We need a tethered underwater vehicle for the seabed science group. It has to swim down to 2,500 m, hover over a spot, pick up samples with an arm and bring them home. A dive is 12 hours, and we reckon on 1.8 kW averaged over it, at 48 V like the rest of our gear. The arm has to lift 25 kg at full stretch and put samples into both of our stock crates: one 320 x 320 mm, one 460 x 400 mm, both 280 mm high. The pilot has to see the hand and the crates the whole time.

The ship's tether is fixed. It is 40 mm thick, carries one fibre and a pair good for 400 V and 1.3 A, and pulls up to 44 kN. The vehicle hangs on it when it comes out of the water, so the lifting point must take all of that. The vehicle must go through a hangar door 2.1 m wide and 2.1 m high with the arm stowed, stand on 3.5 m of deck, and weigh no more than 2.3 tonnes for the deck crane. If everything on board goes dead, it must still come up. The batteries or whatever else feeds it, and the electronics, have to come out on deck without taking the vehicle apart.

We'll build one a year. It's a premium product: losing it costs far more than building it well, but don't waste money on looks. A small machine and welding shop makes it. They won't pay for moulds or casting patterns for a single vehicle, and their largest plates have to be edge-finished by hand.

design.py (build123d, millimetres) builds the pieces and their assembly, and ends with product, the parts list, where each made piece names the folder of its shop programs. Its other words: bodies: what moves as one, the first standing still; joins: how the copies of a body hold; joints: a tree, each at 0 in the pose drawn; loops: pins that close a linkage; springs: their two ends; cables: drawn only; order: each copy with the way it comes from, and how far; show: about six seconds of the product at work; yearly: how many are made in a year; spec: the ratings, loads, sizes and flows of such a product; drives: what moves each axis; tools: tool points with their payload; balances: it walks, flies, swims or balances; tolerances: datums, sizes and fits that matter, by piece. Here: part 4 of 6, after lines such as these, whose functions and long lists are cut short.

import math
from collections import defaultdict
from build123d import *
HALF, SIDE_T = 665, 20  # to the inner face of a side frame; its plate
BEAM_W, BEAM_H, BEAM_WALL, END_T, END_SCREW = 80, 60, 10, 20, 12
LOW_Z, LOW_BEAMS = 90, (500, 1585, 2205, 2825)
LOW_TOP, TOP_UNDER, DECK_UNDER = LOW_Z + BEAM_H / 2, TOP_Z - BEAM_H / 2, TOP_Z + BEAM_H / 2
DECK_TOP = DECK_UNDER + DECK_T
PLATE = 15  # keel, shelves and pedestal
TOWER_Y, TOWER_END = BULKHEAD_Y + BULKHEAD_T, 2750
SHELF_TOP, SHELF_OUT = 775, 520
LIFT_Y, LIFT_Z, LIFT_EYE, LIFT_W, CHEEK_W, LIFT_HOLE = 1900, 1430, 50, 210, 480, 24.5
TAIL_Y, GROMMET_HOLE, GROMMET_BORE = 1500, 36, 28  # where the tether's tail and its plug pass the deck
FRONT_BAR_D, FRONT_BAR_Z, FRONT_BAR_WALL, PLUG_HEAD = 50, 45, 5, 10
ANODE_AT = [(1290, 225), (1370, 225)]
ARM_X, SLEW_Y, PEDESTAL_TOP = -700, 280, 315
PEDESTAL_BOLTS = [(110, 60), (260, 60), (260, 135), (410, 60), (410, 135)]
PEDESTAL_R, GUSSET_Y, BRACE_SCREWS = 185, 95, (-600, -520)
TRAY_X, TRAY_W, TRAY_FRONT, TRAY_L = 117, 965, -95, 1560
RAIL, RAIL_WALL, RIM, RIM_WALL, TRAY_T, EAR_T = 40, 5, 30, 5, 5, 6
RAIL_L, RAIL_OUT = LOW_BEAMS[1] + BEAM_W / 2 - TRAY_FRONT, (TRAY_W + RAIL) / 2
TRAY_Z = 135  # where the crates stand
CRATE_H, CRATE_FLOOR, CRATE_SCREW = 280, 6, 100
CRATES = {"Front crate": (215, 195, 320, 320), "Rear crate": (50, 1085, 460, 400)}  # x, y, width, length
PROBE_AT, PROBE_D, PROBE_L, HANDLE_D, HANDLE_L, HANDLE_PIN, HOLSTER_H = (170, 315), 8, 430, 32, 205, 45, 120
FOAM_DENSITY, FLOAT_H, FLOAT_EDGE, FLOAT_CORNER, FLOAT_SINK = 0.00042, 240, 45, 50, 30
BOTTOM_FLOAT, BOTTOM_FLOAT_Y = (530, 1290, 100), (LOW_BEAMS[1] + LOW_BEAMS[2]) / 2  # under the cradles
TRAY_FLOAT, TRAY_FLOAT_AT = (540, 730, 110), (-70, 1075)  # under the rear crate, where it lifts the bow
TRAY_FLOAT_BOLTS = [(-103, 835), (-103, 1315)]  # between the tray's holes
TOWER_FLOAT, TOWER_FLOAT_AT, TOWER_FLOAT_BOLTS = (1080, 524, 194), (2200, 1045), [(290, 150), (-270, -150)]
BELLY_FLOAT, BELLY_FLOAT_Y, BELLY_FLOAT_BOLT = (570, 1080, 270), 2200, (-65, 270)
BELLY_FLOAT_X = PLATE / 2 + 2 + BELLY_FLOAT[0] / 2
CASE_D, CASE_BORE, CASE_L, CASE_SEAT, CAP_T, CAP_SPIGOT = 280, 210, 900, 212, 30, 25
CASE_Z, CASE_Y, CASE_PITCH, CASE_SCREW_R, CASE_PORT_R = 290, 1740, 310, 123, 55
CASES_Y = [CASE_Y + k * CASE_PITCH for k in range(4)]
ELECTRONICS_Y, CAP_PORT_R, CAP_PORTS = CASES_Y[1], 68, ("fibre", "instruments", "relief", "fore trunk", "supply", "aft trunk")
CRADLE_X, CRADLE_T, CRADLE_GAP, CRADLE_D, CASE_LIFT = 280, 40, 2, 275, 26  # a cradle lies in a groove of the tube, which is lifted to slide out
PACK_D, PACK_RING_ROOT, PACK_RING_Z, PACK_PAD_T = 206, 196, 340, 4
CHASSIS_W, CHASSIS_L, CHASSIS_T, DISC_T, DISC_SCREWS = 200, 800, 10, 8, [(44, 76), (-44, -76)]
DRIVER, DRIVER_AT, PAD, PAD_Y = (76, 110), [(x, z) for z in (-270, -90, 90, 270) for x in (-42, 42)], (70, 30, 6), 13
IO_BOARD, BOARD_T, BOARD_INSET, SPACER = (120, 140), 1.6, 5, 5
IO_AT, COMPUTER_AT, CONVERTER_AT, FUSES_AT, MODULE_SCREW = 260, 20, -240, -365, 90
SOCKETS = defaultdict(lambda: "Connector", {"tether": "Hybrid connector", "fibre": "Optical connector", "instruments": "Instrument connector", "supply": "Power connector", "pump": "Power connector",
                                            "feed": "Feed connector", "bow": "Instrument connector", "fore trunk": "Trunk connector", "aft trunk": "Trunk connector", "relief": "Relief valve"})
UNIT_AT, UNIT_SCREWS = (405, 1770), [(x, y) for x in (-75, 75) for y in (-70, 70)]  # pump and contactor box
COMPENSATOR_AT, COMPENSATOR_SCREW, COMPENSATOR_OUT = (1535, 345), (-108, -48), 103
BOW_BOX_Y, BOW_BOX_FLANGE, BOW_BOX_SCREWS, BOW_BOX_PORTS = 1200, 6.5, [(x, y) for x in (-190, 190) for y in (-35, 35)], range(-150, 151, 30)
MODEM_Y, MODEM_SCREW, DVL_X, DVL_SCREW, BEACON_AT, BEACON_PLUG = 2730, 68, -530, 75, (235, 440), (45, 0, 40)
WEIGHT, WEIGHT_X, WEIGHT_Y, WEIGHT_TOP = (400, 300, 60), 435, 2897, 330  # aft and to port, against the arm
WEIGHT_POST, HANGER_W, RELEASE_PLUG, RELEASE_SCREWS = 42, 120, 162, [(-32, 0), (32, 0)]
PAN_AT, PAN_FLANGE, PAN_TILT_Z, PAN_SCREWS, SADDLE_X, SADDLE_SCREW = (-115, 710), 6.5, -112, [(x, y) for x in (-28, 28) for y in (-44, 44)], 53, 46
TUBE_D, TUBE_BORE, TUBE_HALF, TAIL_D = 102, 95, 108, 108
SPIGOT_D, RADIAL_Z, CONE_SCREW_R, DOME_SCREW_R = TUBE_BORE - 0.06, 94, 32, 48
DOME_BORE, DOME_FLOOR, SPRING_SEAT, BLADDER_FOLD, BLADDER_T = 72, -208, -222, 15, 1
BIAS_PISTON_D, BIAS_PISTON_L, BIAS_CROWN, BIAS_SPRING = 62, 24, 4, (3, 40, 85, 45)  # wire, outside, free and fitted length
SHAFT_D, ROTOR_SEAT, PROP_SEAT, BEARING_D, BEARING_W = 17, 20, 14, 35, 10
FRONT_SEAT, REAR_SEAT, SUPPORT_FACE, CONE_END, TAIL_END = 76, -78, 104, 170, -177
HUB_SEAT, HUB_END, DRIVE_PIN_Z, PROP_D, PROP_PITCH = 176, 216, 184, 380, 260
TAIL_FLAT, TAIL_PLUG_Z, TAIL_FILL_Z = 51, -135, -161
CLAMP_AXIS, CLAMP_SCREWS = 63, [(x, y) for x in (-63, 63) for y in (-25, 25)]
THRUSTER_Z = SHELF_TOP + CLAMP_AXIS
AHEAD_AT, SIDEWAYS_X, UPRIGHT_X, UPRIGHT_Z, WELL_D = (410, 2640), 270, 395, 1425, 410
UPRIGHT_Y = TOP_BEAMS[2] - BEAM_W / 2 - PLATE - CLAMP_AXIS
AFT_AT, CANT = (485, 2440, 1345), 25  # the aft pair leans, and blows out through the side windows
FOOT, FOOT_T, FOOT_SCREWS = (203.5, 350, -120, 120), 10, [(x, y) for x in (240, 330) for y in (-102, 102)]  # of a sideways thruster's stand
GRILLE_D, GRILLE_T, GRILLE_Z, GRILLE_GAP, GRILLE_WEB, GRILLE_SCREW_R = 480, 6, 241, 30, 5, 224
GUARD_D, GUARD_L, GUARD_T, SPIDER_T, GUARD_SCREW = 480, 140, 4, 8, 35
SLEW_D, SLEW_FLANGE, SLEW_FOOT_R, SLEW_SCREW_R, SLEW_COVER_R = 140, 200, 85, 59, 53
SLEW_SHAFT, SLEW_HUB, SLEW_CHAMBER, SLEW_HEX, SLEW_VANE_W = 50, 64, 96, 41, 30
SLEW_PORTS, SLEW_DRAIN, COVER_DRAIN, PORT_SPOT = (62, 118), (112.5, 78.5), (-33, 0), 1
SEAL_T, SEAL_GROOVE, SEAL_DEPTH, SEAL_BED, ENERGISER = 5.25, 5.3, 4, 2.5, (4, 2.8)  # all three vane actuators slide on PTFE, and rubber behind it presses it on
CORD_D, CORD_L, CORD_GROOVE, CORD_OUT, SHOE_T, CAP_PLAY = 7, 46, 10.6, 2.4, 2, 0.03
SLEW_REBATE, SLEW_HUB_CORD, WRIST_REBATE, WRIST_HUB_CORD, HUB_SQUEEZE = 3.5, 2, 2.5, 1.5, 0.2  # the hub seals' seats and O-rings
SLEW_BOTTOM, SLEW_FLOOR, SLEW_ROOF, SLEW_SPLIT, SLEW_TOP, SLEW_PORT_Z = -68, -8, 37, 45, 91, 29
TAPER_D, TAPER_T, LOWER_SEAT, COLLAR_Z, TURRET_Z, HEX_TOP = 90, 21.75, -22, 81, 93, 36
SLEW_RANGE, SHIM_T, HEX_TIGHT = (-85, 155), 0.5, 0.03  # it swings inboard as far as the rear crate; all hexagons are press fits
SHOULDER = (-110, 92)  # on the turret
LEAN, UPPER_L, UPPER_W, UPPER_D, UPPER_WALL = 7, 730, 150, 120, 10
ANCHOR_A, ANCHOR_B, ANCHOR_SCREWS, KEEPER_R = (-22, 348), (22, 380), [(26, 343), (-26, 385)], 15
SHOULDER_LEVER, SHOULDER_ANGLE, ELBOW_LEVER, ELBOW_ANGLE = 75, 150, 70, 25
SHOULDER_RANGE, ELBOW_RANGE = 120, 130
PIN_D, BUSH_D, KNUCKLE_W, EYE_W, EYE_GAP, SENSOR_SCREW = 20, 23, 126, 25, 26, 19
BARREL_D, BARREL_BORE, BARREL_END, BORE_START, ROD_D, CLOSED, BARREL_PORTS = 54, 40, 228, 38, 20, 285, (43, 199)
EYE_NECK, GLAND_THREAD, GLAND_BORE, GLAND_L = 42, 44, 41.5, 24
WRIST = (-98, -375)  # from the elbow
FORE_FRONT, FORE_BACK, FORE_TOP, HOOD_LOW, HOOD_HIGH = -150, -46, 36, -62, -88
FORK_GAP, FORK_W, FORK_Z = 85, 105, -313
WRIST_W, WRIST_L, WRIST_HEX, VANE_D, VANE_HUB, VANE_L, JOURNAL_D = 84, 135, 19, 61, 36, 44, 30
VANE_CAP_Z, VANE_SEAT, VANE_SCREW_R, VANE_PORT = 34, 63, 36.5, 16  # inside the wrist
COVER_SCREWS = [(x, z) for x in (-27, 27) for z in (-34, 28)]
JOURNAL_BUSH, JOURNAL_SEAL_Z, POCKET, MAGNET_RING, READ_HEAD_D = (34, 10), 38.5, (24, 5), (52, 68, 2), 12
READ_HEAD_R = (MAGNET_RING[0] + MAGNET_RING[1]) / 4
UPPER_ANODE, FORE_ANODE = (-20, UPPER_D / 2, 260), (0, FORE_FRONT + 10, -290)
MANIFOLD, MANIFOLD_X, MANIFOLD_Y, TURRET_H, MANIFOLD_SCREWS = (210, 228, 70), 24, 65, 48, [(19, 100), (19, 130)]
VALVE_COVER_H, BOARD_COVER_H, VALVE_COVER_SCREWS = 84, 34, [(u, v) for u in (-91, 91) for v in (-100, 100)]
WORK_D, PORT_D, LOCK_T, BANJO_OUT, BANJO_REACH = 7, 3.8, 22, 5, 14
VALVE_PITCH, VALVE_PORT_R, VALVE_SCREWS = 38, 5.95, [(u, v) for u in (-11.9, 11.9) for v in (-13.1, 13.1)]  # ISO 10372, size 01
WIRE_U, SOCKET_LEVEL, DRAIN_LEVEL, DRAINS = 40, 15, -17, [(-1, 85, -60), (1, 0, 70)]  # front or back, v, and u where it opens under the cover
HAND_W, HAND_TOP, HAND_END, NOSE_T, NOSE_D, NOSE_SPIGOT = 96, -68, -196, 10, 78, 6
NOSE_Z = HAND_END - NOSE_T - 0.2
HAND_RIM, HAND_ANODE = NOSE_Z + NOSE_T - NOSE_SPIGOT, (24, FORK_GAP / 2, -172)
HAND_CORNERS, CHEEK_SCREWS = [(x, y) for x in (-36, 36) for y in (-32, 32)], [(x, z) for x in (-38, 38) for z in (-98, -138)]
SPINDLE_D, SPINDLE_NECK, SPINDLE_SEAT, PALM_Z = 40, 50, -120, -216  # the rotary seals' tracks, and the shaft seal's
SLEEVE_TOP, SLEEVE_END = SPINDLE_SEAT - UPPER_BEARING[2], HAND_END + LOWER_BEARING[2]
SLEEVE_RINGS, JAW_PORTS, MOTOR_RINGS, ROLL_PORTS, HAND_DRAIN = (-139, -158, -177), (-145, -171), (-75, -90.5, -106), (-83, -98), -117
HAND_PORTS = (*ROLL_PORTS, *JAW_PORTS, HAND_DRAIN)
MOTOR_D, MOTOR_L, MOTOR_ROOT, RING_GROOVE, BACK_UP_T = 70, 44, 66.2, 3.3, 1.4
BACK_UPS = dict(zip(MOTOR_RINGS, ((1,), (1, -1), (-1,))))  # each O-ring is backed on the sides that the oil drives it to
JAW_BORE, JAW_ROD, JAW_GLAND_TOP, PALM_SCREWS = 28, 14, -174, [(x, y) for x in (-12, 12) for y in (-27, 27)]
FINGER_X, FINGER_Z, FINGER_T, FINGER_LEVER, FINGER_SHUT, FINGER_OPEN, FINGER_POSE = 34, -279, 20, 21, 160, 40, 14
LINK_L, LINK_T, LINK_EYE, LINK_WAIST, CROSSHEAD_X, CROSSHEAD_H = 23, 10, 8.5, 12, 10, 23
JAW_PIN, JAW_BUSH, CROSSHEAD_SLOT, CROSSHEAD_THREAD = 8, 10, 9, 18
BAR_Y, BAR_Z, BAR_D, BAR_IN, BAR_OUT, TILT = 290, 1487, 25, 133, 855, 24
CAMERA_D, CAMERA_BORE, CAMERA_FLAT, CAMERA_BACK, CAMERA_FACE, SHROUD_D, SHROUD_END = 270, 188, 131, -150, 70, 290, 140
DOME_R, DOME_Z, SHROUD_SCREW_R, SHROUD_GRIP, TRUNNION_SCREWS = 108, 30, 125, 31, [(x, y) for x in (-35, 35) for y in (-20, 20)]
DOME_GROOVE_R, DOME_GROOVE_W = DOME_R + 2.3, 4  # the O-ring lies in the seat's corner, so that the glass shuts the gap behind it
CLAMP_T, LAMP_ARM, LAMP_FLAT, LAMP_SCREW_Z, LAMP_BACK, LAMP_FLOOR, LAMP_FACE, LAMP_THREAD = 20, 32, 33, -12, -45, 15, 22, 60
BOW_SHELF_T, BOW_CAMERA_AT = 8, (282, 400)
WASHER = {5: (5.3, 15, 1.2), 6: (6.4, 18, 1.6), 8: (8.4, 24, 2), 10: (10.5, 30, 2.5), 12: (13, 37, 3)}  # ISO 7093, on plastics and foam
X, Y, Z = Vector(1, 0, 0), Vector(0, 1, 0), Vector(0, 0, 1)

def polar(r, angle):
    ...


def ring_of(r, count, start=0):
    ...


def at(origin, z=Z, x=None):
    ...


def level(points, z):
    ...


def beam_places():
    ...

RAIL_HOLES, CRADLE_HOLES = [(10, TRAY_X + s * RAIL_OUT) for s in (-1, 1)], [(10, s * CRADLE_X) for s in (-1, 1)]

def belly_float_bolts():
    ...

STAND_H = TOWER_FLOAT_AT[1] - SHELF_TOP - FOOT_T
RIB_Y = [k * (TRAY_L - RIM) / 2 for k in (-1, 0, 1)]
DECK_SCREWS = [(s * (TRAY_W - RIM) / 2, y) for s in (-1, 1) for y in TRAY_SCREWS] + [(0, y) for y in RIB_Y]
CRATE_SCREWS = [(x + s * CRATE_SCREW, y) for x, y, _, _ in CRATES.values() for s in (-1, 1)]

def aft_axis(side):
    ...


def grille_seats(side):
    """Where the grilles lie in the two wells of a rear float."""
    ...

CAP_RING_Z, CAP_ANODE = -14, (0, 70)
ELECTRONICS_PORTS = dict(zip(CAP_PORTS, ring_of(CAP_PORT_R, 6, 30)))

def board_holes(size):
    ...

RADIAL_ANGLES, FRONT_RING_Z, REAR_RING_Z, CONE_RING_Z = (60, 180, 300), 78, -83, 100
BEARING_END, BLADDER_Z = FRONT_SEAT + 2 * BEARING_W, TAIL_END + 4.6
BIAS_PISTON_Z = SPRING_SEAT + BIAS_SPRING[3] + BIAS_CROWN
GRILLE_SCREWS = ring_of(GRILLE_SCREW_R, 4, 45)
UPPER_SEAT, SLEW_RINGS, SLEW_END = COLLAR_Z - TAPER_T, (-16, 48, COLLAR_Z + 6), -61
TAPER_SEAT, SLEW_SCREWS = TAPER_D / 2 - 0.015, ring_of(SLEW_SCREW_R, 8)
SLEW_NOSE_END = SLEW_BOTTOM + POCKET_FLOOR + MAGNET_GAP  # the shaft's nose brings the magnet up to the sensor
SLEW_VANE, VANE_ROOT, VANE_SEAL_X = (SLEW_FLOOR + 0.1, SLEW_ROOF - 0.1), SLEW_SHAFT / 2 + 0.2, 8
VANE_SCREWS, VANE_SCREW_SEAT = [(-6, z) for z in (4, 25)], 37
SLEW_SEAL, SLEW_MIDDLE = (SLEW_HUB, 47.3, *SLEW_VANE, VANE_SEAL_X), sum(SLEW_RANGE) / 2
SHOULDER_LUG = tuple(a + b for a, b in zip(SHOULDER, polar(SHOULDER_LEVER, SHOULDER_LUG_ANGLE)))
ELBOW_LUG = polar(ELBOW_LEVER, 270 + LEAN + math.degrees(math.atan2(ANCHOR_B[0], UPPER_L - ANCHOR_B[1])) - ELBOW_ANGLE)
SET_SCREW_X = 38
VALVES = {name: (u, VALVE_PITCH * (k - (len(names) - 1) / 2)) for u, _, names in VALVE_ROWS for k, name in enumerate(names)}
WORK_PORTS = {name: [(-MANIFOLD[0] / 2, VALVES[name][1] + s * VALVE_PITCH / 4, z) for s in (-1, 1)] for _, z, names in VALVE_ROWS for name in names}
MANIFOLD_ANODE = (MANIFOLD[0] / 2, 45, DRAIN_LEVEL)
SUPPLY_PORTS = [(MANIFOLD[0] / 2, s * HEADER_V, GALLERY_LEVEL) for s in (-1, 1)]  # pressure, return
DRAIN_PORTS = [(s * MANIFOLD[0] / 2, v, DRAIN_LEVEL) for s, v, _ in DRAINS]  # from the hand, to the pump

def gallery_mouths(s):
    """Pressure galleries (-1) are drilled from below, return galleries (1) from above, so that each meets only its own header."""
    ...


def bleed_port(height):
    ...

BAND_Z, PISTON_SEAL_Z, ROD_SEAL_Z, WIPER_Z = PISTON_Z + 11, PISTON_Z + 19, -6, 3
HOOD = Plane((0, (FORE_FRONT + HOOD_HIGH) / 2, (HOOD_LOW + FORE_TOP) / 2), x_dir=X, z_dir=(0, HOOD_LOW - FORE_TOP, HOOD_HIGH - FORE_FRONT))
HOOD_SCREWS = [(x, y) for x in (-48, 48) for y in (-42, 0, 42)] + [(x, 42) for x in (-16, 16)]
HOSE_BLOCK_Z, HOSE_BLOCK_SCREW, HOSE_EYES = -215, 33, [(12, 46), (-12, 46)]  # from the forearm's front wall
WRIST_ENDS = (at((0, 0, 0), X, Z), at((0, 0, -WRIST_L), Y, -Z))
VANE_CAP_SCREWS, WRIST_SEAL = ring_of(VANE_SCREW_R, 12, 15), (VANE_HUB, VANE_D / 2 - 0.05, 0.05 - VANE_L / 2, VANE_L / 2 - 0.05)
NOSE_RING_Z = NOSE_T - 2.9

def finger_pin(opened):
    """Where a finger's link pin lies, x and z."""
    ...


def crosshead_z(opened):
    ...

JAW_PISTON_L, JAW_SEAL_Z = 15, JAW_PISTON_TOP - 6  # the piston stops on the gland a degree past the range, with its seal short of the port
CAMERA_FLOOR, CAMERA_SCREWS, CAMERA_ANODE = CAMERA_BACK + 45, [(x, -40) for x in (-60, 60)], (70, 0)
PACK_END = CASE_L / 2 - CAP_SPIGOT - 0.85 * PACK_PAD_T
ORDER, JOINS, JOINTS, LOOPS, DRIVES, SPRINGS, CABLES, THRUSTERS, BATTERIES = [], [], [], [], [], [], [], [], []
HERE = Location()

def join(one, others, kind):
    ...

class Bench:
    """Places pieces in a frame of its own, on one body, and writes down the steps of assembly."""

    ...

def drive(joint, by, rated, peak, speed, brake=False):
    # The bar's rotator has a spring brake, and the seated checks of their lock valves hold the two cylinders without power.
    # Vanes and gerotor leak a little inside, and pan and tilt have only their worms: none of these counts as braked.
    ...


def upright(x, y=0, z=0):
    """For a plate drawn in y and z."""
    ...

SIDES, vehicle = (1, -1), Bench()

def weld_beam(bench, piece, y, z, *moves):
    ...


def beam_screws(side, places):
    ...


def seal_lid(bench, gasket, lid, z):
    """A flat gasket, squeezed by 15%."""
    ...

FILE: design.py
def washered_screws(bench, d, length, points, way=Z, travel=None):
    bench.several(f"Washer M{d}", [at(p, way) for p in points], way * (travel or 40))
    bench.screws(d, length, [Vector(p) + way * WASHER[d][2] for p in points], way, travel=travel)


def lock_nuts(points, way, *moves, d=12):
    vehicle.standard(f"Lock nut M{d}", f"ISO7040 M{d}", [at(p, way) for p in points], *moves)


def nuts_under(bolts, seat, *moves, d=12):
    vehicle.several(f"Washer M{d}", [at(p, -Z) for p in level(bolts, seat)], *moves)
    lock_nuts(level(bolts, seat - WASHER[d][2]), -Z, *moves, d=d)


def fit_tower_floats():
    for s in SIDES:
        side = vehicle.on(at((s * PLATE / 2, *TOWER_FLOAT_AT), s * X, s * Y))
        side.put("Tower float", HERE, s * 1300 * X)
        washered_screws(side, 12, 180, level(TOWER_FLOAT_BOLTS, TOWER_FLOAT[2] - FLOAT_SINK))


def fit_port_side():
    vehicle.put("Side frame", upright(HALF), 80 * X)
    beam_screws(1, beam_places()[2:])
    for piece, y in zip(("Bow beam", "Tray beam"), LOW_BEAMS):
        beam = vehicle.aside()
        weld_beam(beam, piece, y, LOW_Z)
        vehicle.fit(beam, "beam", -80 * X)
        beam_screws(1, [(y, LOW_Z)])


# ---------------------------------------------------------------- assembly: pressure cases

CASE_PORTS = ring_of(CASE_PORT_R, 3, 90)
CASE_ENDS = (Pos(0, 0, CASE_L / 2), at((0, 0, -CASE_L / 2), -Z, -X))


def case_cap_group(case, end, piece, fittings):
    """Fittings lists what is screwed into the cap, and where."""
    cap = case.aside(end)
    cap.put(piece)
    cap.o_ring(204, 5, CAP_RING_Z, -30 * Z)
    for name, port in fittings:
        cap.screw_in(name, [(*port, CAP_T)], Z)
    return cap


def fit_pack(case):
    pack = case.aside()
    cells = pack.put("Battery pack")
    for s in SIDES:
        pack.o_ring(PACK_RING_ROOT, 8, s * PACK_RING_Z, s * 100 * Z)
        join(cells, pack.put("Pack pad", at((0, 0, s * PACK_END), s * Z), s * 20 * Z), "glue")
    case.fit(pack, "pack", CASE_L * Z)
    BATTERIES.append(case)


def close_case(case, end, cap, travel=60):
    case.on(end).fit(cap, "case cap", travel * Z)
    case.on(end).screws(8, 35, level(ring_of(CASE_SCREW_R, 4, 45), CAP_T - 9))


def fit_board(bench, piece="Switch board", size=IO_BOARD):
    spots = board_holes(size)
    bench.several("Board spacer", [Pos(p) for p in spots], 20 * Z)
    bench.put(piece, Pos(0, 0, SPACER), 40 * Z)
    bench.screws(3, 12, level(spots, SPACER + BOARD_T))


def fit_chassis(cap):
    inner = -CAP_SPIGOT - DISC_T
    chassis = cap.aside(at((0, -CHASSIS_T / 2, inner - CHASSIS_L / 2), Y, -X))
    plate = chassis.put("Chassis plate")
    discs = cap.aside()
    discs.steps = chassis.steps
    join(plate, [discs.put("Chassis disc", Pos(0, 0, inner), 30 * Z), discs.put("Chassis disc", Pos(0, 0, inner - CHASSIS_L - DISC_T), -30 * Z)], "weld")
    cap.fit(chassis, "chassis", -40 * Z)
    cap.screws(6, 20, level(DISC_SCREWS, inner), -Z)
    chassis.steps = cap.steps
    under = [chassis.on(at((x, y, 0), -Z, -X)) for x, y in DRIVER_AT]
    for bench in under:
        join(plate, bench.put("Thermal pad", Pos(0, PAD_Y), 20 * Z), "glue")
        fit_board(bench, "Thruster driver", DRIVER)
    fuses = chassis.on(at((0, FUSES_AT, 0), -Z, -X))
    fuses.put("Fuse block", HERE, 60 * Z)
    fuses.screws(5, 12, [(s * MODULE_SCREW, 0, 3) for s in SIDES])
    top = chassis.on(Pos(0, 0, CHASSIS_T))
    fit_board(top.on(Pos(0, IO_AT)))
    for piece, y in (("Computer", COMPUTER_AT), ("Converter", CONVERTER_AT)):
        top.put(piece, Pos(0, y), 120 * Z)
        top.screws(5, 12, [(s * MODULE_SCREW, y, 3) for s in SIDES])
    return top, under


def fit_cases():
    studs, top = [(s * CRADLE_X, y) for s in SIDES for y in LOW_BEAMS[1:]], 2 * CASE_Z - LOW_TOP
    vehicle.standard("Stud M10x370", "ROD M10x370", [Pos(x, y, top + 20) for x, y in studs], 30 * Z)
    for s in SIDES:
        vehicle.put("Case cradle", upright(s * CRADLE_X, LOW_BEAMS[2], CASE_Z), 370 * Z, 1400 * Y)
    for y in CASES_Y:
        s = 1 if y == ELECTRONICS_Y else -1
        case, (near, far) = vehicle.aside(at((0, y, CASE_Z), s * X, s * Y)), CASE_ENDS
        case.put("Case tube")
        close_case(case, far, case_cap_group(case, far, "Blind cap", [("Disc anode", CAP_ANODE)]))
        if y == ELECTRONICS_Y:
            cap = case_cap_group(case, near, "Electronics cap", [(SOCKETS[name], port) for name, port in ELECTRONICS_PORTS.items()])
            inside = fit_chassis(cap)
            close_case(case, near, cap, CASE_L)
        else:
            fit_pack(case)
            close_case(case, near, case_cap_group(case, near, "Port cap", zip(("Power connector", "Relief valve", "Relief valve"), CASE_PORTS)))
        vehicle.fit(case, "pressure case", CASE_LIFT * Z, -1250 * X)
    for s in SIDES:
        vehicle.put("Case cradle", at((s * CRADLE_X, LOW_BEAMS[2], CASE_Z), -X, Y), 200 * Z, 1400 * Y)
    hangers, seat = [(s * CRADLE_X, BOTTOM_FLOAT_Y) for s in SIDES], LOW_TOP - BOTTOM_FLOAT[2] + FLOAT_SINK
    vehicle.standard("Stud M10x450", "ROD M10x450", [Pos(x, y, top + 20) for x, y in hangers], -480 * Z)
    vehicle.several("Washer M10", [Pos(x, y, top) for x, y in studs + hangers], 30 * Z)
    lock_nuts(level(studs + hangers, top + WASHER[10][2]), Z, 30 * Z, d=10)
    vehicle.put("Bottom float", at((0, BOTTOM_FLOAT_Y, LOW_TOP), -Z, Y), -120 * Z)
    nuts_under(hangers, seat, -45 * Z, d=10)
    return inside


def fit_belly_floats():
    under = SHELF_TOP - PLATE
    seat = under - BELLY_FLOAT[2] + FLOAT_SINK
    for s in SIDES:
        bolts = [(s * x, y) for x, y in belly_float_bolts()]
        vehicle.put("Belly float" if s > 0 else "Starboard belly float", at((s * BELLY_FLOAT_X, BELLY_FLOAT_Y, under), -Z, s * X), 1300 * Y)
        vehicle.screws(12, 280, level(bolts, SHELF_TOP))
        nuts_under(bolts, seat, -45 * Z, 1300 * Y)


# ---------------------------------------------------------------- assembly: starboard side, pedestal and tray


def fit_starboard_side():
    outside, under = -HALF - SIDE_T, PEDESTAL_TOP - PLATE
    vehicle.put("Side frame", upright(outside), -80 * X)
    beam_screws(-1, beam_places()[1:])
    pedestal = vehicle.aside()
    web = pedestal.put("Pedestal web", upright(ARM_X))
    top = pedestal.put("Pedestal top", Pos(ARM_X, SLEW_Y, under), 40 * Z)
    join(web, top, "weld")
    for y in (SLEW_Y - GUSSET_Y, SLEW_Y + GUSSET_Y):
        for s, x in ((-1, ARM_X), (1, outside)):
            join(pedestal.put("Pedestal gusset", at((x, y + s * PLATE / 2, under), -s * Y, s * X), s * 200 * X), [web, top], "weld")
    front = LOW_BEAMS[0] - BEAM_W / 2
    join(top, pedestal.put("Pedestal brace", at((0, front, 0), -Y, X), -40 * Z), "weld")
    vehicle.fit(pedestal, "pedestal", 330 * Z)
    vehicle.screws(12, 35, [(ARM_X, y, z) for y, z in PEDESTAL_BOLTS], -X)
    vehicle.screws(10, 25, [(x, front - PLATE, LOW_Z) for x in BRACE_SCREWS], -Y)
    beam_screws(-1, beam_places()[:1])


def fit_tray():
    tray, middle_y, z = vehicle.aside(), TRAY_FRONT + TRAY_L / 2, TRAY_Z + RIM / 2
    sides, ribs, rails = [], [], {}
    for s in SIDES:
        sides.append(tray.put("Tray side", at((TRAY_X + s * (TRAY_W - RIM) / 2, middle_y, z), Z, Y), *([s * 40 * X] if sides else [])))
        if not ribs:
            ribs = tray.several("Tray rib", [Pos(TRAY_X, middle_y + y, z) for y in RIB_Y], -40 * X)
        rails[s] = tray.put("Tray rail", at((TRAY_X + s * RAIL_OUT, TRAY_FRONT + RAIL_L / 2, LOW_TOP + RAIL / 2), Z, Y), s * 40 * X)
        join(sides[-1], ribs + [rails[s]], "weld")
    for s, rail in rails.items():
        join(rail, tray.put("Rail buffer", at((TRAY_X + s * RAIL_OUT, TRAY_FRONT, LOW_TOP + RAIL / 2), -Y, X), -30 * Y), "press")
    tray.put("Tray deck", Pos(TRAY_X, middle_y, TRAY_Z - TRAY_T), -40 * Z)
    tray.screws(5, 12, [(TRAY_X + x, middle_y + y, TRAY_Z - TRAY_T) for x, y in DECK_SCREWS], -Z)
    for name, (x, y, _, _) in CRATES.items():
        tray.put(name, Pos(x, y, TRAY_Z), 60 * Z)
    floor = TRAY_Z + CRATE_FLOOR
    washered_screws(tray, 5, 16, level(CRATE_SCREWS, floor), travel=CRATE_H + 20)
    holster = tray.put("Probe holster", Pos(*PROBE_AT, floor), CRATE_H * Z)
    tray.screws(6, 25, [(*PROBE_AT, TRAY_Z - TRAY_T)], -Z)
    probe = tray.aside(Pos(*PROBE_AT, floor + 40))
    rod = probe.put("Probe rod")
    probe.put("Probe handle", Pos(0, 0, PROBE_L - 66), 80 * Z)
    join(rod, probe.dowel(3, 30, (0, 0, PROBE_L - 66 + HANDLE_PIN), X), "press")
    tray.fit(probe, "probe", CRATE_H * Z)
    join(rod, holster, "rests")
    bar = tray.aside(upright(0, 0, FRONT_BAR_Z))
    tube = bar.put("Front bar")
    for s in SIDES:
        join(tube, bar.put("Bar plug", at((0, 0, s * HALF), -s * Z), s * 40 * Z), "weld")
        face = TRAY_X + s * (RAIL_OUT + RAIL / 2 + EAR_T)
        tray.put("Tray ear", upright(face - (s + 1) * EAR_T / 2, 0, FRONT_BAR_Z), s * 40 * X)
        tray.screws(5, 12, [(face, y, LOW_TOP + RAIL / 2) for y in (-30, 30)], s * X)
    tray.fit(bar, "front bar", -1400 * X)
    vehicle.fit(tray, "tray", -1800 * Y)
    vehicle.screws(10, 20, [(x, y, LOW_TOP + RAIL_WALL) for _, x in RAIL_HOLES for y in LOW_BEAMS[:2]], travel=70)
    for s in SIDES:
        vehicle.screws(12, 40, [(s * (HALF + SIDE_T), 0, FRONT_BAR_Z)], s * X)
    vehicle.put("Tray float", at((*TRAY_FLOAT_AT, TRAY_Z - TRAY_T), -Z, X), -120 * Z)
    vehicle.standard("Cap screw M10x110", "ISO4762 M10x110", [Pos(*p, TRAY_Z) for p in TRAY_FLOAT_BOLTS], (CRATE_H + 120) * Z, -1800 * Y)
    nuts_under(TRAY_FLOAT_BOLTS, TRAY_Z - TRAY_T - TRAY_FLOAT[2] + FLOAT_SINK, -45 * Z, d=10)


# ---------------------------------------------------------------- assembly: thrusters


def radial_screws(bench, z):
    for angle in RADIAL_ANGLES:
        bench.screws(5, 12, [(*polar(TUBE_D / 2, angle), z)], Vector(*polar(1, angle)), "Button", lock=True)


def build_thruster(thruster, spinner):
    thruster.put("Rear support")
    thruster.screw_in("Connector", [(TAIL_FLAT, 0, TAIL_PLUG_Z)], X)  # the stator's leads are joined to it through the open tail
    thruster.o_ring(90, 3, REAR_RING_Z, 20 * Z)
    tube = thruster.put("Thruster tube", HERE, 50 * Z)
    radial_screws(thruster, -RADIAL_Z)
    stator = thruster.put("Thruster stator", HERE, 200 * Z)
    join(tube, stator, "glue")
    front, spindle = thruster.aside(), thruster.aside(HERE, spinner)
    shaft = spindle.put("Thruster shaft")
    rotor = spindle.put("Thruster rotor", HERE, -170 * Z)
    join(shaft, rotor, "glue")
    support = front.put("Front support")
    front.o_ring(90, 3, FRONT_RING_Z, -20 * Z)
    bearings = [front.bearing(6003, Pos(0, 0, FRONT_SEAT + k * BEARING_W), 40 * Z, spinner) for k in range(2)]
    front.fit(spindle, "rotor", -160 * Z)
    join(shaft, front.put("Circlip 17", Pos(0, 0, BEARING_END), 130 * Z, body=spinner), "snap")
    bearings.append(front.bearing(6003, Pos(0, 0, REAR_SEAT - BEARING_W), -20 * Z, spinner))
    join(support, [outer for outer, _ in bearings[:2]], "press")
    join(shaft, [inner for _, inner in bearings], "press")
    thruster.fit(front, "front support", 210 * Z)
    radial_screws(thruster, RADIAL_Z)
    nose = thruster.aside()
    cone = nose.put("Output cone")
    join(cone, [nose.put("Shaft seal 17", at((0, 0, 147), -Z), -60 * Z), nose.put("Sea bush", Pos(0, 0, CONE_END - 12), 20 * Z)], "press")
    nose.o_ring(45, 3, CONE_RING_Z, -20 * Z)
    thruster.fit(nose, "cone", 130 * Z)
    thruster.screws(5, 25, level(ring_of(CONE_SCREW_R, 3), 118), travel=80, lock=True)
    join(shaft, thruster.on(HERE, spinner).dowel(4, 24, (0, 0, DRIVE_PIN_Z), X), "press")
    thruster.put("Bladder", Pos(0, 0, BLADDER_Z), -20 * Z)
    thruster.put("Bias piston", Pos(0, 0, BIAS_PISTON_Z), -30 * Z)
    spring = thruster.put("Bias spring", Pos(0, 0, SPRING_SEAT), -30 * Z)
    SPRINGS.append({"copy": spring, "from": thruster.end((0, 0, SPRING_SEAT), Z)[:2], "to": thruster.end((0, 0, BIAS_PISTON_Z - BIAS_CROWN), Z)[:2]})
    thruster.put("End dome", HERE, -40 * Z)
    thruster.screws(5, 25, level(ring_of(DOME_SCREW_R, 3, 60), TAIL_END - 13), -Z, travel=70, lock=True)
    thruster.screw_in("Fill plug", [(TAIL_FLAT, 0, TAIL_FILL_Z)], X)
    thruster.screw_in("Stud anode", [(0, TAIL_FLAT, TAIL_PLUG_Z)], Y)
    return stator, rotor


def clamp_screws(mount):
    washered_screws(mount, 8, 140, [(x, CLAMP_AXIS, z) for x, z in CLAMP_SCREWS], Y)


def clamp_thruster(name, mount, plug):
    """The mount's z is the thruster's axis, and its base lies toward -y; the connector points toward plug."""
    thruster = vehicle.aside(at(mount.point(0, 0, 0), mount.way(Z), plug))
    mount.put("Thruster clamp", HERE, *[70 * Y] * bool(mount.steps))
    motor = build_thruster(thruster, name)
    mount.fit(thruster, "thruster", 55 * Y, 520 * Z)
    mount.put("Thruster clamp", Rot(0, 0, 180), 70 * Y)
    thruster.hinge(name, name)
    THRUSTERS.append(thruster)
    drive(name, motor, 12, 14, 3600)  # 0.7 N m an ampere; the driver gives 20 A
    return thruster


def fit_propeller(name, thruster, hand, steps=ORDER):
    hub = Bench(thruster.place, name, steps)
    hub.put("Right propeller" if hand > 0 else "Left propeller", HERE, 50 * Z)
    hub.put("Hub cone", Pos(0, 0, HUB_END), 20 * Z)
    hub.screws(5, 30, [(0, 0, HUB_END + 16)], travel=55, lock=True)


def fit_thruster(name, origin, axis, up, plug, hand, ringed=False):
    """The clamp's base lies opposite up. The propeller goes on later."""
    mount = vehicle.on(at(origin, axis, up.cross(axis)))
    thruster = clamp_thruster(name, mount, plug)
    clamp_screws(mount)
    if ringed:
        guard = mount.aside(Pos(0, 0, TOWER_END - AHEAD_AT[1]))
        join(guard.put("Guard spider"), guard.put("Guard ring", Pos(0, 0, SPIDER_T), 40 * Z), "weld")
        mount.fit(guard, "guard", 130 * Z)
        mount.on(Pos(0, 0, TOWER_END - AHEAD_AT[1])).screws(6, 20, [(s * GUARD_SCREW, -CLAMP_AXIS - PLATE / 2, SPIDER_T) for s in SIDES])
    return name, thruster, hand


SIDE_NAMES = {1: "port", -1: "starboard"}


def fit_tunnel_thrusters():
    """Their propellers turn against each other in the tunnel through the tower; each unit slides in on its stand."""
    for s, side in SIDE_NAMES.items():
        name, place = f"{side} sideways propeller", at((0, *TOWER_FLOAT_AT), Z, s * X)
        stand = vehicle.aside(place)
        foot = stand.put("Tunnel foot", Pos(0, 0, -STAND_H - FOOT_T))
        post = stand.put("Tunnel post", at((0, CLAMP_AXIS + PLATE, 0), -Y, X), 40 * Z)
        join(foot, post, "weld")
        join(stand.put("Tunnel grille", upright(FOOT[0]), -40 * X), [foot, post], "weld")
        on_post = at((SIDEWAYS_X, 0, 0), -X, -Z)
        mount = stand.aside(on_post)
        thruster = clamp_thruster(name, mount, -Y)
        stand.fit(mount, "clamped thruster", 320 * X)
        clamp_screws(stand.on(on_post))
        fit_propeller(name, thruster, s, stand.steps)
        vehicle.fit(stand, "tunnel unit", s * 700 * X)
        vehicle.on(place).screws(8, 20, level(FOOT_SCREWS, -STAND_H))


def fit_thrusters():
    shafts = []
    for s, side in SIDE_NAMES.items():
        shafts.append(fit_thruster(f"{side} ahead propeller", (s * AHEAD_AT[0], AHEAD_AT[1], THRUSTER_Z), Y, Z, Z, s, True))
        shafts.append(fit_thruster(f"{side} fore propeller", (s * UPRIGHT_X, UPRIGHT_Y, UPRIGHT_Z), Z, -Y, Y, -s))
        shafts.append(fit_thruster(f"{side} aft propeller", (s * AFT_AT[0], *AFT_AT[1:]), aft_axis(s), s * Y.cross(aft_axis(s)), -Y, s))
    return shafts


def fit_propellers(shafts):
    for shaft in shafts:
        fit_propeller(*shaft)
    for seat in grille_seats(1) + grille_seats(-1):
        well = vehicle.on(Pos(0, LIFT_Y, DECK_TOP) * seat)
        well.put("Well grille", HERE, 260 * Z)
        well.screws(8, 30, level(GRILLE_SCREWS, GRILLE_T))


# ---------------------------------------------------------------- assembly: instruments


def fit_instruments():
    for s, piece, compensator in ((1, "Hydraulic unit", "Pump compensator"), (-1, "Contactor box", "Box compensator")):
        shelf = vehicle.on(Pos(s * UNIT_AT[0], UNIT_AT[1], SHELF_TOP))
        shelf.put(piece, HERE, 30 * Z)
        shelf.screws(8, 20, level(UNIT_SCREWS, 10), travel=320)
        vehicle.put(compensator, at((s * (HALF - COMPENSATOR_OUT), *COMPENSATOR_AT), Z, s * X), -250 * Y)
        vehicle.screws(8, 40, [(s * (HALF + SIDE_T), COMPENSATOR_AT[0], COMPENSATOR_AT[1] + dz) for dz in COMPENSATOR_SCREW], s * X)
        vehicle.put("Anode", at((s * HALF, (ANODE_AT[0][0] + ANODE_AT[1][0]) / 2, ANODE_AT[0][1]), -s * X, Y), -s * 40 * X)
        vehicle.screws(8, 35, [(s * (HALF - 18), y, z) for y, z in ANODE_AT], -s * X)
    log = vehicle.on(Pos(DVL_X, LOW_BEAMS[1] - BEAM_W / 2 - 76, LOW_Z))
    log.put("Doppler log", HERE, -60 * Y)
    log.screws(10, 20, [(s * DVL_SCREW, 66, 0) for s in SIDES], -Y)
    join("Deck-1", vehicle.put("Grommet", Pos(0, TAIL_Y, DECK_UNDER), -20 * Z), "snap")
    vehicle.put("Bow junction box", Pos(0, BOW_BOX_Y, DECK_UNDER), -80 * Z)
    vehicle.screws(6, 12, [(x, BOW_BOX_Y + y, DECK_UNDER - BOW_BOX_FLANGE) for x, y in BOW_BOX_SCREWS], -Z, travel=120)
    vehicle.put("Optical modem", Pos(0, MODEM_Y, DECK_TOP), 40 * Z)
    vehicle.screws(6, 16, [(s * MODEM_SCREW, MODEM_Y, DECK_TOP + 8) for s in SIDES])
    vehicle.put("Beacon", Pos(-BEACON_AT[0], BEACON_AT[1], TOP_UNDER), 80 * Z)
    vehicle.screws(8, 20, [(s * 15 - BEACON_AT[0], BEACON_AT[1], TOP_UNDER - BOW_SHELF_T) for s in SIDES], -Z)


def fit_drop_weight():
    ledge = vehicle.on(Pos(WEIGHT_X, WEIGHT_Y, WEIGHT_TOP + PLATE))
    ledge.put("Drop weight", Pos(0, 0, -PLATE), 80 * Y, body="drop weight")
    release = [ledge.copy("Weight release"), ledge.copy("Release stud", HERE, "drop weight")]
    ledge.step(release, 50 * Z)
    ledge.screws(6, 20, level(RELEASE_SCREWS, 8))
    ledge.slide("weight release", "drop weight", -Z, (0, 20), comes_out=True, holds_by=release)


def fit_utility_camera():
    unit = vehicle.aside(Pos(*PAN_AT, DECK_UNDER))
    head, saddle = unit.on(HERE, "pan head"), unit.on(Pos(0, 0, PAN_TILT_Z), "utility camera")
    parts = [unit.copy("Pan base"), head.copy("Pan head"), saddle.copy("Pan saddle")]
    unit.step(parts)
    saddle.put("Utility camera", at((SADDLE_X + 40, 0, 0), -Y, X), 40 * X)
    saddle.screws(5, 16, [(SADDLE_X - 6, s * SADDLE_SCREW, 0) for s in SIDES], -X)
    vehicle.fit(unit, "pan and tilt", -80 * Z)
    vehicle.screws(5, 12, [(PAN_AT[0] + x, PAN_AT[1] + y, DECK_UNDER - PAN_FLANGE) for x, y in PAN_SCREWS], -Z, travel=180)
    unit.hinge("camera pan", "pan head", Z, (-90, 90))
    head.hinge("camera tilt", "utility camera", X, (-10, 80), (0, 0, PAN_TILT_Z))
    drive("camera pan", parts[:2], 8, 16, 30)
    drive("camera tilt", parts[1:], 8, 16, 30)
    return head, saddle


def fit_bow_cameras():
    x, y = BOW_CAMERA_AT
    for s in SIDES:
        vehicle.put("Utility camera", at((s * x, y, TOP_UNDER - BOW_SHELF_T - 40), -Y, -Z), -60 * Z)
        vehicle.screws(5, 20, [(s * x, y + end * SADDLE_SCREW, TOP_UNDER) for end in SIDES], travel=260)


# ---------------------------------------------------------------- assembly: arm

SHOULDER_AT = Pos(ARM_X, SLEW_Y + SHOULDER[0], PEDESTAL_TOP + TURRET_Z + SHOULDER[1])
UPPER_ARM = SHOULDER_AT * Rot(LEAN, 0, 0)
ELBOW_AT = Pos((UPPER_ARM * Pos(0, 0, UPPER_L)).position)


def angle_sensor(bench):
    bench.put("Angle sensor", HERE, 20 * Z)
    bench.screws(4, 10, [(s * SENSOR_SCREW, 0, 3) for s in SIDES])


def seal_abutment(bench, shoe, hub, floor, roof):
    """The cord is squeezed by a fifth between the shoe and the back of its groove, and endwise by the cap."""
    bench.put("Sealing cord", Pos(0, (hub + SHOE_T + CORD_OUT + CORD_GROOVE / 2) / 2, (floor + roof - CORD_L) / 2), 80 * Z)
    bench.put(shoe, Pos(0, hub / 2, floor), 80 * Z)


def seal_hub(rebate, ring, hub, cord, travel):
    """The bench stands on the rebate's floor."""
    seal = rebate.aside()
    seal.put(ring)
    seal.o_ring(round(hub - 2 * cord), cord, cord * (1 - HUB_SQUEEZE) / 2, -10 * Z)
    rebate.fit(seal, "hub seal", travel * Z)


def seal_vane(rotor, energiser, seal, x=0):
    rotor.put(energiser, upright(x - ENERGISER[0] / 2), -30 * Y)
    rotor.put(seal, HERE, -30 * Y)


def build_slew(base):
    housing = base.put("Slew housing")
    seal_hub(base.on(Pos(0, 0, SLEW_FLOOR - SLEW_REBATE)), "Slew hub seal", SLEW_HUB, SLEW_HUB_CORD, 80)
    seal_abutment(base, "Slew shoe", SLEW_HUB, SLEW_FLOOR, SLEW_ROOF)
    rotor = base.aside(Rot(0, 0, -SLEW_MIDDLE), "turret")
    shaft, blade = rotor.put("Slew shaft"), rotor.put("Slew vane", HERE, -20 * Y)
    rotor.screws(8, 25, [(x, -VANE_SCREW_SEAT, z) for x, z in VANE_SCREWS], -Y, travel=45, lock=True)
    seal_vane(rotor, "Slew energiser", "Slew vane seal", VANE_SEAL_X)
    rotor.glide_ring(SLEW_SHAFT, -1, SLEW_RINGS[0], -60 * Z)
    rotor.glide_ring(SLEW_SHAFT, -1, SLEW_RINGS[1], 90 * Z)
    join(shaft, rotor.put("Magnet", Pos(0, 0, SLEW_NOSE_END), -10 * Z), "glue")
    base.fit(rotor, "slew shaft", 120 * Z)
    lid = base.aside()
    cap = lid.put("Slew cap")
    lid.o_ring(96, 2.5, SLEW_ROOF + 4, -20 * Z)
    seal_hub(lid.on(at((0, 0, SLEW_ROOF + SLEW_REBATE), -Z)), "Slew hub seal", SLEW_HUB, SLEW_HUB_CORD, 20)
    base.fit(lid, "slew cap", 100 * Z)
    base.screws(8, 30, level(SLEW_SCREWS, SLEW_SPLIT + 15), travel=70)
    for seat, place, move in ((housing, at((0, 0, LOWER_SEAT), -Z), -60 * Z), (cap, Pos(0, 0, UPPER_SEAT), 80 * Z)):
        outer, inner = base.bearing(30210, place, move, "turret")
        join(seat, outer, "press")
        join(shaft, inner, "press")
    base.on(HERE, "turret").o_ring(45, 3, SLEW_RINGS[2], 60 * Z)
    join(cap, base.put("Shaft seal 70", at((0, 0, SLEW_TOP), -Z), 60 * Z), "press")
    base.put("Slew shim", Pos(0, 0, COLLAR_Z), 60 * Z, body="turret")  # chosen so that the vane stands midway between floor and roof
    base.put("Slew collar", Pos(0, 0, COLLAR_Z + SHIM_T), 60 * Z, body="turret")
    turret = base.on(Pos(0, 0, TURRET_Z), "turret")
    join(shaft, turret.put("Turret", HERE, 50 * Z), "press")
    turret.put("Turret washer", Pos(0, 0, HEX_TOP), 100 * Z)
    turret.screws(12, 35, [(0, 0, HEX_TOP + 9.84)], kind="Sunk", lock=True)
    base.put("Slew nut", at((0, 0, LOWER_SEAT - TAPER_T), -Z), -40 * Z, body="turret")  # it alone sets the bearings, to 3 kN
    cover = base.aside(Pos(0, 0, SLEW_BOTTOM))
    cover.put("Slew cover")
    cover.o_ring(87, 2, 3, 20 * Z)
    angle_sensor(cover.on(at((0, 0, -6), -Z, X)))
    cover.screw_in("Hose fitting", [(*COVER_DRAIN, -6)], -Z)
    base.fit(cover, "slew cover", -30 * Z)
    base.screws(5, 16, level(ring_of(SLEW_COVER_R, 4, 45), SLEW_BOTTOM - 6), -Z)
    for angle, z in [(angle, SLEW_PORT_Z) for angle in SLEW_PORTS] + [SLEW_DRAIN]:
        base.screw_in("Hose fitting", [(*polar(SLEW_D / 2 - PORT_SPOT, angle), z)], Vector(*polar(1, angle)))
    base.hinge("slew", "turret", Z, SLEW_RANGE)
    drive("slew", (housing, blade), 430, 510, 30)  # 28.8 cm3 a radian
    return turret


def banjo_way(port):
    """Each row's hoses leave toward its own side."""
    return -Z if port[2] < 0 else Z


def build_valve_box(turret):
    w, h, t = (v / 2 for v in MANIFOLD)
    box = turret.aside(upright(MANIFOLD_X, MANIFOLD_Y, TURRET_H + h))
    box.put("Valve manifold")
    box.screw_in("Connector", [(w, 0, SOCKET_LEVEL)], X)  # the tails of both are drawn through the wire hole before the board goes on
    box.screw_in("Connector", [(WIRE_U, h, -SOCKET_LEVEL)], Y)
    for s in SIDES:
        box.screw_in("Gallery plug", [Vector(p) - s * Y for p in gallery_mouths(s)], s * Y)
    for piece, z in (("Lock valve", -t), ("Valve", -t - LOCK_T)):
        box.several(piece, [at(p, -Z, X) for p in level(VALVES.values(), z)], -40 * Z)
    box.screws(4, 40, [(u + a, v + b, -t - LOCK_T - 10) for u, v in VALVES.values() for a, b in VALVE_SCREWS], -Z, travel=60)
    fit_board(box.on(Pos(0, 0, t)), "Valve driver")
    for s, cover, height in ((1, "Board cover", BOARD_COVER_H), (-1, "Valve cover", VALVE_COVER_H)):
        face = box.on(at((0, 0, s * t), s * Z, s * X))
        lid = face.on(Pos(0, 0, seal_lid(face, "Valve gasket", cover, 0)))
        lid.screws(6, height + 6, level(VALVE_COVER_SCREWS, height - 8))
        lid.screw_in("Fill plug", [bleed_port(height)], Y)
    box.several("Banjo fitting", [at(port, -X, banjo_way(port)) for port in sum(WORK_PORTS.values(), DRAIN_PORTS[:1])], -40 * X)
    box.screw_in("Hose fitting", DRAIN_PORTS[1:], X)
    box.screw_in("Supply fitting", SUPPLY_PORTS, X)
    box.screw_in("Stud anode", [MANIFOLD_ANODE], X)
    turret.fit(box, "valve box", 100 * Z)
    turret.screws(10, 35, level(MANIFOLD_SCREWS, 30), -Z, travel=70)
    return box


def rod_travel(arm, lever, angle, swing):
    reach = lambda a: math.dist((arm, 0), polar(lever, a))
    return reach(angle + swing) - reach(angle)

def build_cylinder(name, upper, anchor, lever, lug, ports, travel):
    """Hinged on the upper arm at anchor, its rod's eye at the lug of the lever; the ports face along x."""
    foot, eye_at = upper.point(0, *anchor), lever.point(0, *lug)
    length = (eye_at - foot).length
    cylinder = vehicle.aside(at(foot, eye_at - foot, ports * X), f"{name} barrel")
    barrel = cylinder.put("Cylinder barrel")
    join(barrel, cylinder.put("Eye bush", at((-EYE_W / 2, 0, 0), X), 40 * X), "press")
    cylinder.screw_in("Cylinder fitting", [(BARREL_D / 2 - PORT_SPOT, 0, z) for z in BARREL_PORTS], X)
    piston = cylinder.aside(Pos(0, 0, length), f"{name} rod")
    rod = piston.put("Cylinder piston")
    piston.glide_ring(BARREL_BORE, -1, PISTON_SEAL_Z, -25 * Z)
    join(rod, piston.put("Wear band", Pos(0, 0, BAND_Z), -20 * Z), "snap")
    cylinder.fit(piston, "piston", 200 * Z)
    gland = cylinder.aside(Pos(0, 0, BARREL_END))
    head = gland.put("Cylinder gland")
    gland.o_ring(37, 2.5, -20.5, -20 * Z)
    gland.glide_ring(ROD_D, 1, ROD_SEAL_Z, 30 * Z)
    join(head, [gland.put("Rod bush", Pos(0, 0, -GLAND_L), -20 * Z), gland.put("Wiper", Pos(0, 0, WIPER_Z), 20 * Z)], "press")
    cylinder.fit(gland, "gland", 200 * Z)
    end = cylinder.on(Pos(0, 0, length), f"{name} rod")
    join(end.put("Rod eye", HERE, 30 * Z), end.put("Eye bush", at((-EYE_W / 2, 0, 0), X), 40 * X), "press")
    upper.hinge(f"{name} barrel", f"{name} barrel", X, None, (0, *anchor))
    cylinder.slide(f"{name} rod", f"{name} rod", Z, sorted((0, travel)))
    drive(f"{name} rod", (barrel, rod), 15000, 16900, 35, True)  # pulling, on 942 mm2
    end.loop(lever.body, (0, 0, 0), X)
    return cylinder, [barrel, rod]


def lock_pin(bench, y, z, way, length):
    bench.screws(6, length, [Vector(SET_SCREW_X, y, z) + way * (PIN_D / 2 - 0.01 + length)], way, "Set", 30, lock=True)


def lever_pin(bench, lug, set_screw):
    bench.put("Lever pin", at(((1 - KNUCKLE_W) / 2, *lug), X), -140 * X)
    lock_pin(bench, *lug, -Z, set_screw)


def pivot_pin(bench, y, z):
    place = at(((1 - UPPER_W) / 2, y, z), X)
    join(bench.put("Pivot pin", place, -160 * X), bench.put("Magnet", place, -10 * X), "glue")
    lock_pin(bench, y, z, Z, 16)


def anchor_pin(upper, anchor):
    pin = upper.put("Anchor pin", at((-UPPER_W / 2, *anchor), X, Z), -170 * X)
    upper.screws(4, 12, [(-UPPER_W / 2 - 5, anchor[0], anchor[1] + KEEPER_R)], -X)
    join(pin, upper.put("Circlip 20", at((UPPER_W / 2 + 0.15, *anchor), X), 20 * X), "snap")


def build_links(base, turret):
    upper, fore = vehicle.aside(UPPER_ARM, "upper arm"), vehicle.aside(ELBOW_AT, "forearm")
    arm, inner = upper.put("Upper arm"), UPPER_W / 2 - UPPER_WALL
    upper.several("Anchor cheek", [upright(EYE_GAP / 2), upright(-inner)], -470 * Z)
    for s in SIDES:
        upper.screws(8, 25, [(s * UPPER_W / 2, *p) for p in ANCHOR_SCREWS], s * X)
        join(arm, upper.several("Pivot bush", [at((s * inner, 0, z), -s * X) for z in (0, UPPER_L)], -s * 20 * X), "press")
    upper.screw_in("Stud anode", [UPPER_ANODE], Y)
    lift, by = build_cylinder("shoulder", upper, ANCHOR_A, turret, SHOULDER_LUG, 1, rod_travel(math.hypot(*ANCHOR_A), SHOULDER_LEVER, SHOULDER_ANGLE, -SHOULDER_RANGE))
    upper.fit(lift, "cylinder", -450 * Z)
    anchor_pin(upper, ANCHOR_A)
    shoulder = Bench(UPPER_ARM, "upper arm", base.steps)
    shoulder.fit(upper, "upper arm", 160 * Z)
    pivot_pin(turret, *SHOULDER)
    lever_pin(turret, SHOULDER_LUG, 10)
    turret.hinge("shoulder", "upper arm", X, (0, SHOULDER_RANGE), (0, *SHOULDER), holds_by=by, after={"elbow": ELBOW_RANGE})

    forearm = fore.put("Forearm")
    hood = fore.on(Location(HOOD))
    hood.put("Elbow hood", HERE, 20 * Z)
    hood.screws(4, 10, level(HOOD_SCREWS, 3), kind="Button")
    block = fore.on(Pos(0, FORE_FRONT + 10, HOSE_BLOCK_Z))
    block.put("Hose block", HERE, 110 * Y)
    block.screws(5, 20, [(s * HOSE_BLOCK_SCREW, 12, 0) for s in SIDES], Y, travel=110)
    fore.put("Stud anode", at(FORE_ANODE, Y), 110 * Y)
    join(forearm, fore.put("Read head", at((-FORK_GAP / 2, WRIST[0], WRIST[1] + READ_HEAD_R), -X), -20 * X), "glue")
    bend, by = build_cylinder("elbow", shoulder, ANCHOR_B, fore, ELBOW_LUG, -1, rod_travel(math.hypot(ANCHOR_B[0], UPPER_L - ANCHOR_B[1]), ELBOW_LEVER, ELBOW_ANGLE, ELBOW_RANGE))
    fore.fit(bend, "cylinder", 120 * Y)
    lever_pin(fore, ELBOW_LUG, 16)
    shoulder.fit(fore, "forearm", 480 * Z)
    anchor_pin(shoulder, ANCHOR_B)
    fore = Bench(ELBOW_AT, "forearm", base.steps)
    pivot_pin(fore, 0, 0)
    for z in (0, UPPER_L):
        angle_sensor(shoulder.on(at((-UPPER_W / 2, 0, z), -X, Y)))
    shoulder.hinge("elbow", "forearm", -X, (0, ELBOW_RANGE), (0, 0, UPPER_L), holds_by=by)
    return shoulder, fore, lift, bend


def build_wrist(fore):
    """Each rotor is keyed to the link whose fork it lies in. Its two bushes lie in oil, inside the seals."""
    wrist, rotors = fore.aside(Pos(0, *WRIST), "wrist"), []
    block, half, ledge = wrist.put("Wrist block"), WRIST_W / 2, VANE_L / 2 + WRIST_REBATE
    for place, name, link in zip(WRIST_ENDS, ("wrist pitch", "wrist yaw"), ("forearm", "hand")):
        end = wrist.on(place)
        rotor, lid = end.aside(Rot(0, 0, 180), link), end.aside(Pos(0, 0, VANE_CAP_Z))
        join(block, end.put("Journal bush", at((0, 0, -ledge), -Z), 90 * Z), "press")
        seal_hub(end.on(Pos(0, 0, -ledge)), "Wrist hub seal", VANE_HUB, WRIST_HUB_CORD, 80)
        seal_abutment(end.on(Rot(0, 0, 180)), "Wrist shoe", VANE_HUB, -VANE_L / 2, VANE_L / 2)
        rotors.append(rotor.put("Vane rotor"))
        drive(name, (block, rotors[-1]), 175, 200, 45)  # 13.3 cm3 a radian give 240 N m; the bushes take 29 of them, the seals 10
        seal_vane(rotor, "Wrist energiser", "Wrist vane seal")
        for s in SIDES:
            rotor.glide_ring(JOURNAL_D, -1, s * JOURNAL_SEAL_Z, s * 15 * Z)
        end.fit(rotor, "vane", 100 * Z)
        join(lid.put("Vane cap"), lid.put("Journal bush", Pos(0, 0, ledge - VANE_CAP_Z), -20 * Z), "press")
        lid.o_ring(59, 2.5, -7, -15 * Z)
        seal_hub(lid.on(at((0, 0, ledge - VANE_CAP_Z), -Z)), "Wrist hub seal", VANE_HUB, WRIST_HUB_CORD, 15)
        end.fit(lid, "vane cap", 30 * Z)
        end.screws(5, 16, level(VANE_CAP_SCREWS, half - 5.2), travel=25, lock=True)
        end.screw_in("Hose fitting", [(s * VANE_PORT, -half, 0) for s in SIDES], -Y)
        join(block, [end.put("Wrist magnet", Pos(0, 0, -half), -10 * Z), end.put("Vane sensor", at((0, half - POCKET[1], 0), Y), 15 * Y)], "glue")
        cover = end.on(at((0, half, 0), Y, Z))
        cover.put("Sensor cover", HERE, 20 * Z)
        cover.screws(4, 10, level(COVER_SCREWS, 3), kind="Button")
    fore.hinge("wrist pitch", "wrist", -X, (-95, 95), (0, *WRIST), after={"elbow": 90})
    wrist.hinge("wrist yaw", "hand", Y, (-95, 95), (0, 0, -WRIST_L))
    hand, cheeks = build_hand(wrist)
    hexagon_pin(wrist.on(WRIST_ENDS[1], "hand"), [rotors[1], *cheeks])
    fore.fit(wrist, "wrist", -130 * Z)
    hexagon_pin(fore.on(Pos(0, *WRIST) * WRIST_ENDS[0]), [rotors[0], "Forearm-1"])
    return wrist, hand


def hexagon_pin(end, through):
    join(end.put("Hexagon pin", Rot(0, 0, 90), 120 * Z), through, "press")
    for s in SIDES:
        end.put("Wrist boss", at((0, 0, s * FORK_W / 2), s * Z), s * 20 * Z)
        end.screws(6, 16, [(0, 0, s * (FORK_W / 2 + 3))], s * Z, lock=True)


def build_fingers(roll):
    """The crosshead with its links and fingers, pinned together; every eye that turns is bushed."""
    z, (x, pin_z) = crosshead_z(FINGER_POSE), finger_pin(FINGER_POSE)
    jaw = roll.aside(HERE, "jaw")
    head = jaw.put("Crosshead", at((0, 0, z), -Y, X))
    for turn, word in ((0, "inner"), (180, "outer")):
        side, link, finger = jaw.on(Rot(0, 0, turn)), f"{word} link", f"{word} finger"
        eyes = side.aside(at((CROSSHEAD_X, 0, z), -Y, (x - CROSSHEAD_X, 0, pin_z - z)), link)
        join(eyes.put("Toggle link"), eyes.several("Jaw bush", [Pos(u, 0, -LINK_T / 2) for u in (0, LINK_L)], 15 * Z), "press")
        side.fit(eyes, "link", -30 * Z)
        join(head, side.dowel(JAW_PIN, FINGER_T, (CROSSHEAD_X, 0, z), Y), "press")
        knuckle = side.aside(at((FINGER_X, 0, FINGER_Z), -Y, X) * Rot(0, 0, FINGER_POSE), finger)
        claw = knuckle.put("Finger")
        join(claw, [knuckle.put("Jaw bush", at((0, 0, 0), s * Z), s * 15 * Z) for s in SIDES], "press")
        side.fit(knuckle, "finger", 60 * X)
        join(claw, side.on(HERE, finger).dowel(JAW_PIN, FINGER_T, (x, 0, pin_z), Y), "press")
        side.hinge(link, link, Y, None, (CROSSHEAD_X, 0, z))
        roll.on(Rot(0, 0, turn)).hinge(finger, finger, -Y, (-FINGER_POSE, FINGER_OPEN - FINGER_POSE), (FINGER_X, 0, FINGER_Z))
        side.on(HERE, link).loop(finger, (x, 0, pin_z), Y)
    roll.slide("jaw", "jaw", -Z, (z - crosshead_z(0), z - crosshead_z(FINGER_OPEN)))
    return jaw


def fit_gripper(roll):
    """Built on the bench, where the piston is free to turn; it goes into the spindle whole."""
    gripper = roll.aside()
    palm = gripper.put("Palm")
    gripper.fit(build_fingers(roll), "fingers", -80 * Z)
    join(palm, [gripper.dowel(JAW_PIN, 40, (s * FINGER_X, 0, FINGER_Z), Y) for s in SIDES], "press")
    piston, gland = roll.aside(Pos(0, 0, crosshead_z(FINGER_POSE) + CROSSHEAD_H), "jaw"), roll.aside()
    gland.put("Jaw gland")
    gland.o_ring(24, 2.5, JAW_GLAND_TOP - 6, 15 * Z)
    gland.glide_ring(JAW_ROD, 1, PALM_Z + 8, -15 * Z)
    gripper.fit(gland, "jaw gland", 30 * Z)
    rod = piston.put("Jaw piston")
    piston.glide_ring(JAW_BORE, -1, JAW_SEAL_Z, 15 * Z)
    gripper.fit(piston, "jaw piston", 90 * Z)
    roll.fit(gripper, "gripper", -80 * Z)
    roll.screws(5, 16, level(PALM_SCREWS, PALM_Z - 8), -Z, travel=80, lock=True)
    return rod


def build_hand(wrist):
    hand = wrist.aside(Pos(0, 0, -WRIST_L), "hand")
    housing = hand.put("Hand housing")
    cartridge = hand.aside()
    motor = [cartridge.copy("Roll motor"), cartridge.copy("Roll motor output", HERE, "palm")]
    cartridge.step(motor)
    for z, sides in BACK_UPS.items():
        cartridge.several("Back-up ring", [at((0, 0, z + s * RING_GROOVE / 2), s * Z) for s in sides], -50 * Z)
        cartridge.o_ring(66, 2.5, z, -50 * Z)
    hand.fit(cartridge, "roll motor", 60 * Z)
    hand.screws(5, 16, level(HAND_CORNERS, HAND_TOP + 6))
    core = hand.aside(HERE, "palm")
    spindle, nose, sleeve = core.put("Roll spindle"), hand.aside(), hand.aside()
    join(nose.put("Hand nose", Pos(0, 0, NOSE_Z)), nose.put("Shaft seal 50", Pos(0, 0, HAND_END - 9), 20 * Z), "press")
    nose.o_ring(75, 2, NOSE_Z + NOSE_RING_Z, 15 * Z)
    core.fit(nose, "nose", 130 * Z)
    rings = [core.on(HERE, "hand").bearing(16009, Pos(0, 0, HAND_END), 110 * Z, "palm")]
    sleeve.put("Oil sleeve")
    for z in SLEEVE_RINGS:
        sleeve.glide_ring(SPINDLE_D, 1, z, 60 * Z)
        sleeve.o_ring(64, 2.5, z, 60 * Z)
    core.fit(sleeve, "sleeve", 100 * Z)
    rings.append(core.on(HERE, "hand").bearing(6007, Pos(0, 0, SLEEVE_TOP), 50 * Z, "palm"))
    join(spindle, [inner for _, inner in rings], "press")
    join(housing, [outer for outer, _ in rings], "press")
    join(spindle, core.put("Circlip 35", Pos(0, 0, SPINDLE_SEAT + 0.05), 30 * Z), "snap")
    hand.fit(core, "spindle", -120 * Z)
    hand.screws(5, 16, level(HAND_CORNERS, NOSE_Z), -Z)
    roll = hand.on(HERE, "palm")
    rod = fit_gripper(roll)
    hand.screw_in("Hose fitting", [(HAND_W / 2, 0, z) for z in HAND_PORTS], X)
    hand.screw_in("Stud anode", [HAND_ANODE], Y)
    cheeks = []
    for s in SIDES:
        cheeks.append(hand.put("Hand cheek", at((0, s * FORK_GAP / 2, 0), s * Y, -s * X), s * 20 * Y))
        hand.screws(6, 20, [(x, s * FORK_W / 2, z) for x, z in CHEEK_SCREWS], s * Y)
    join(cheeks[1], hand.put("Read head", at((0, -FORK_GAP / 2, -READ_HEAD_R), -Y), -20 * Y), "glue")
    wrist.fit(hand, "hand", -100 * Z)
    hand.hinge("wrist roll", "palm")
    drive("wrist roll", motor, 75, 85, 180)
    drive("jaw", (spindle, rod), 7400, 8300, 10)  # closing, on 462 mm2: 1 kN at each tip
    return hand, cheeks


def fit_arm():
    base = vehicle.aside(Pos(ARM_X, SLEW_Y, PEDESTAL_TOP))
    turret = build_slew(base)
    box = build_valve_box(turret)
    upper, fore, lift, bend = build_links(base, turret)
    wrist, hand = build_wrist(fore)
    vehicle.fit(base, "arm", 100 * Z, -700 * Y)
    vehicle.on(Pos(ARM_X, SLEW_Y, PEDESTAL_TOP - PLATE)).screws(12, 35, level(ring_of(SLEW_FOOT_R, 4, 45), 0), -Z)
    return base, box, upper, fore, lift, bend, wrist, hand


# ---------------------------------------------------------------- assembly: light bar, floats and tether

BAR_AT = Pos(0, BAR_Y, BAR_Z)
AHEAD = Vector(0, *polar(1, 180 + TILT))  # where camera and lamps look


def fit_lamp(bench, spot, inward, ahead, grip):
    """The lamp's flat lies at spot and faces inward, on a holder that is grip thick."""
    lamp = bench.aside(at(Vector(spot) - inward * LAMP_FLAT - ahead * LAMP_SCREW_Z, ahead, inward))
    body = lamp.put("Lamp body")
    lamp.screw_in("Connector", [(0, 0, LAMP_BACK)], -Z)  # its two tails reach out at the front, and are soldered to the board there
    join(body, lamp.put("Lamp board", Pos(0, 0, LAMP_FLOOR), 20 * Z), "glue")
    lamp.o_ring(51, 2, LAMP_FACE - 0.8, 10 * Z)
    lamp.put("Lamp window", Pos(0, 0, LAMP_FACE), 10 * Z)
    lamp.put("Lamp bezel", HERE, 40 * Z)
    bench.fit(lamp, "lamp", -inward * 30)
    bench.screws(6, 30, [Vector(spot) + inward * grip], inward)
    return lamp


def build_camera(camera):
    camera.put("Camera housing")
    camera.screw_in("Connector", [(0, 60, CAMERA_BACK)], -Z)  # its tail is plugged into the head as that goes in
    camera.put("Camera head", Pos(0, 0, CAMERA_FLOOR), 190 * Z)
    camera.screws(6, 16, level(CAMERA_SCREWS, CAMERA_FLOOR + 5), travel=200)
    camera.o_ring(215, 3, DOME_Z + DOME_GROOVE_W / 2, 60 * Z)
    camera.put("Camera dome", Pos(0, 0, DOME_Z), 60 * Z)
    camera.put("Camera shroud", HERE, 70 * Z)
    washered_screws(camera, 6, 45, level(ring_of(SHROUD_SCREW_R, 6, 30), CAMERA_FACE + SHROUD_GRIP), travel=90)
    camera.screw_in("Stud anode", [(*CAMERA_ANODE, CAMERA_BACK)], -Z)
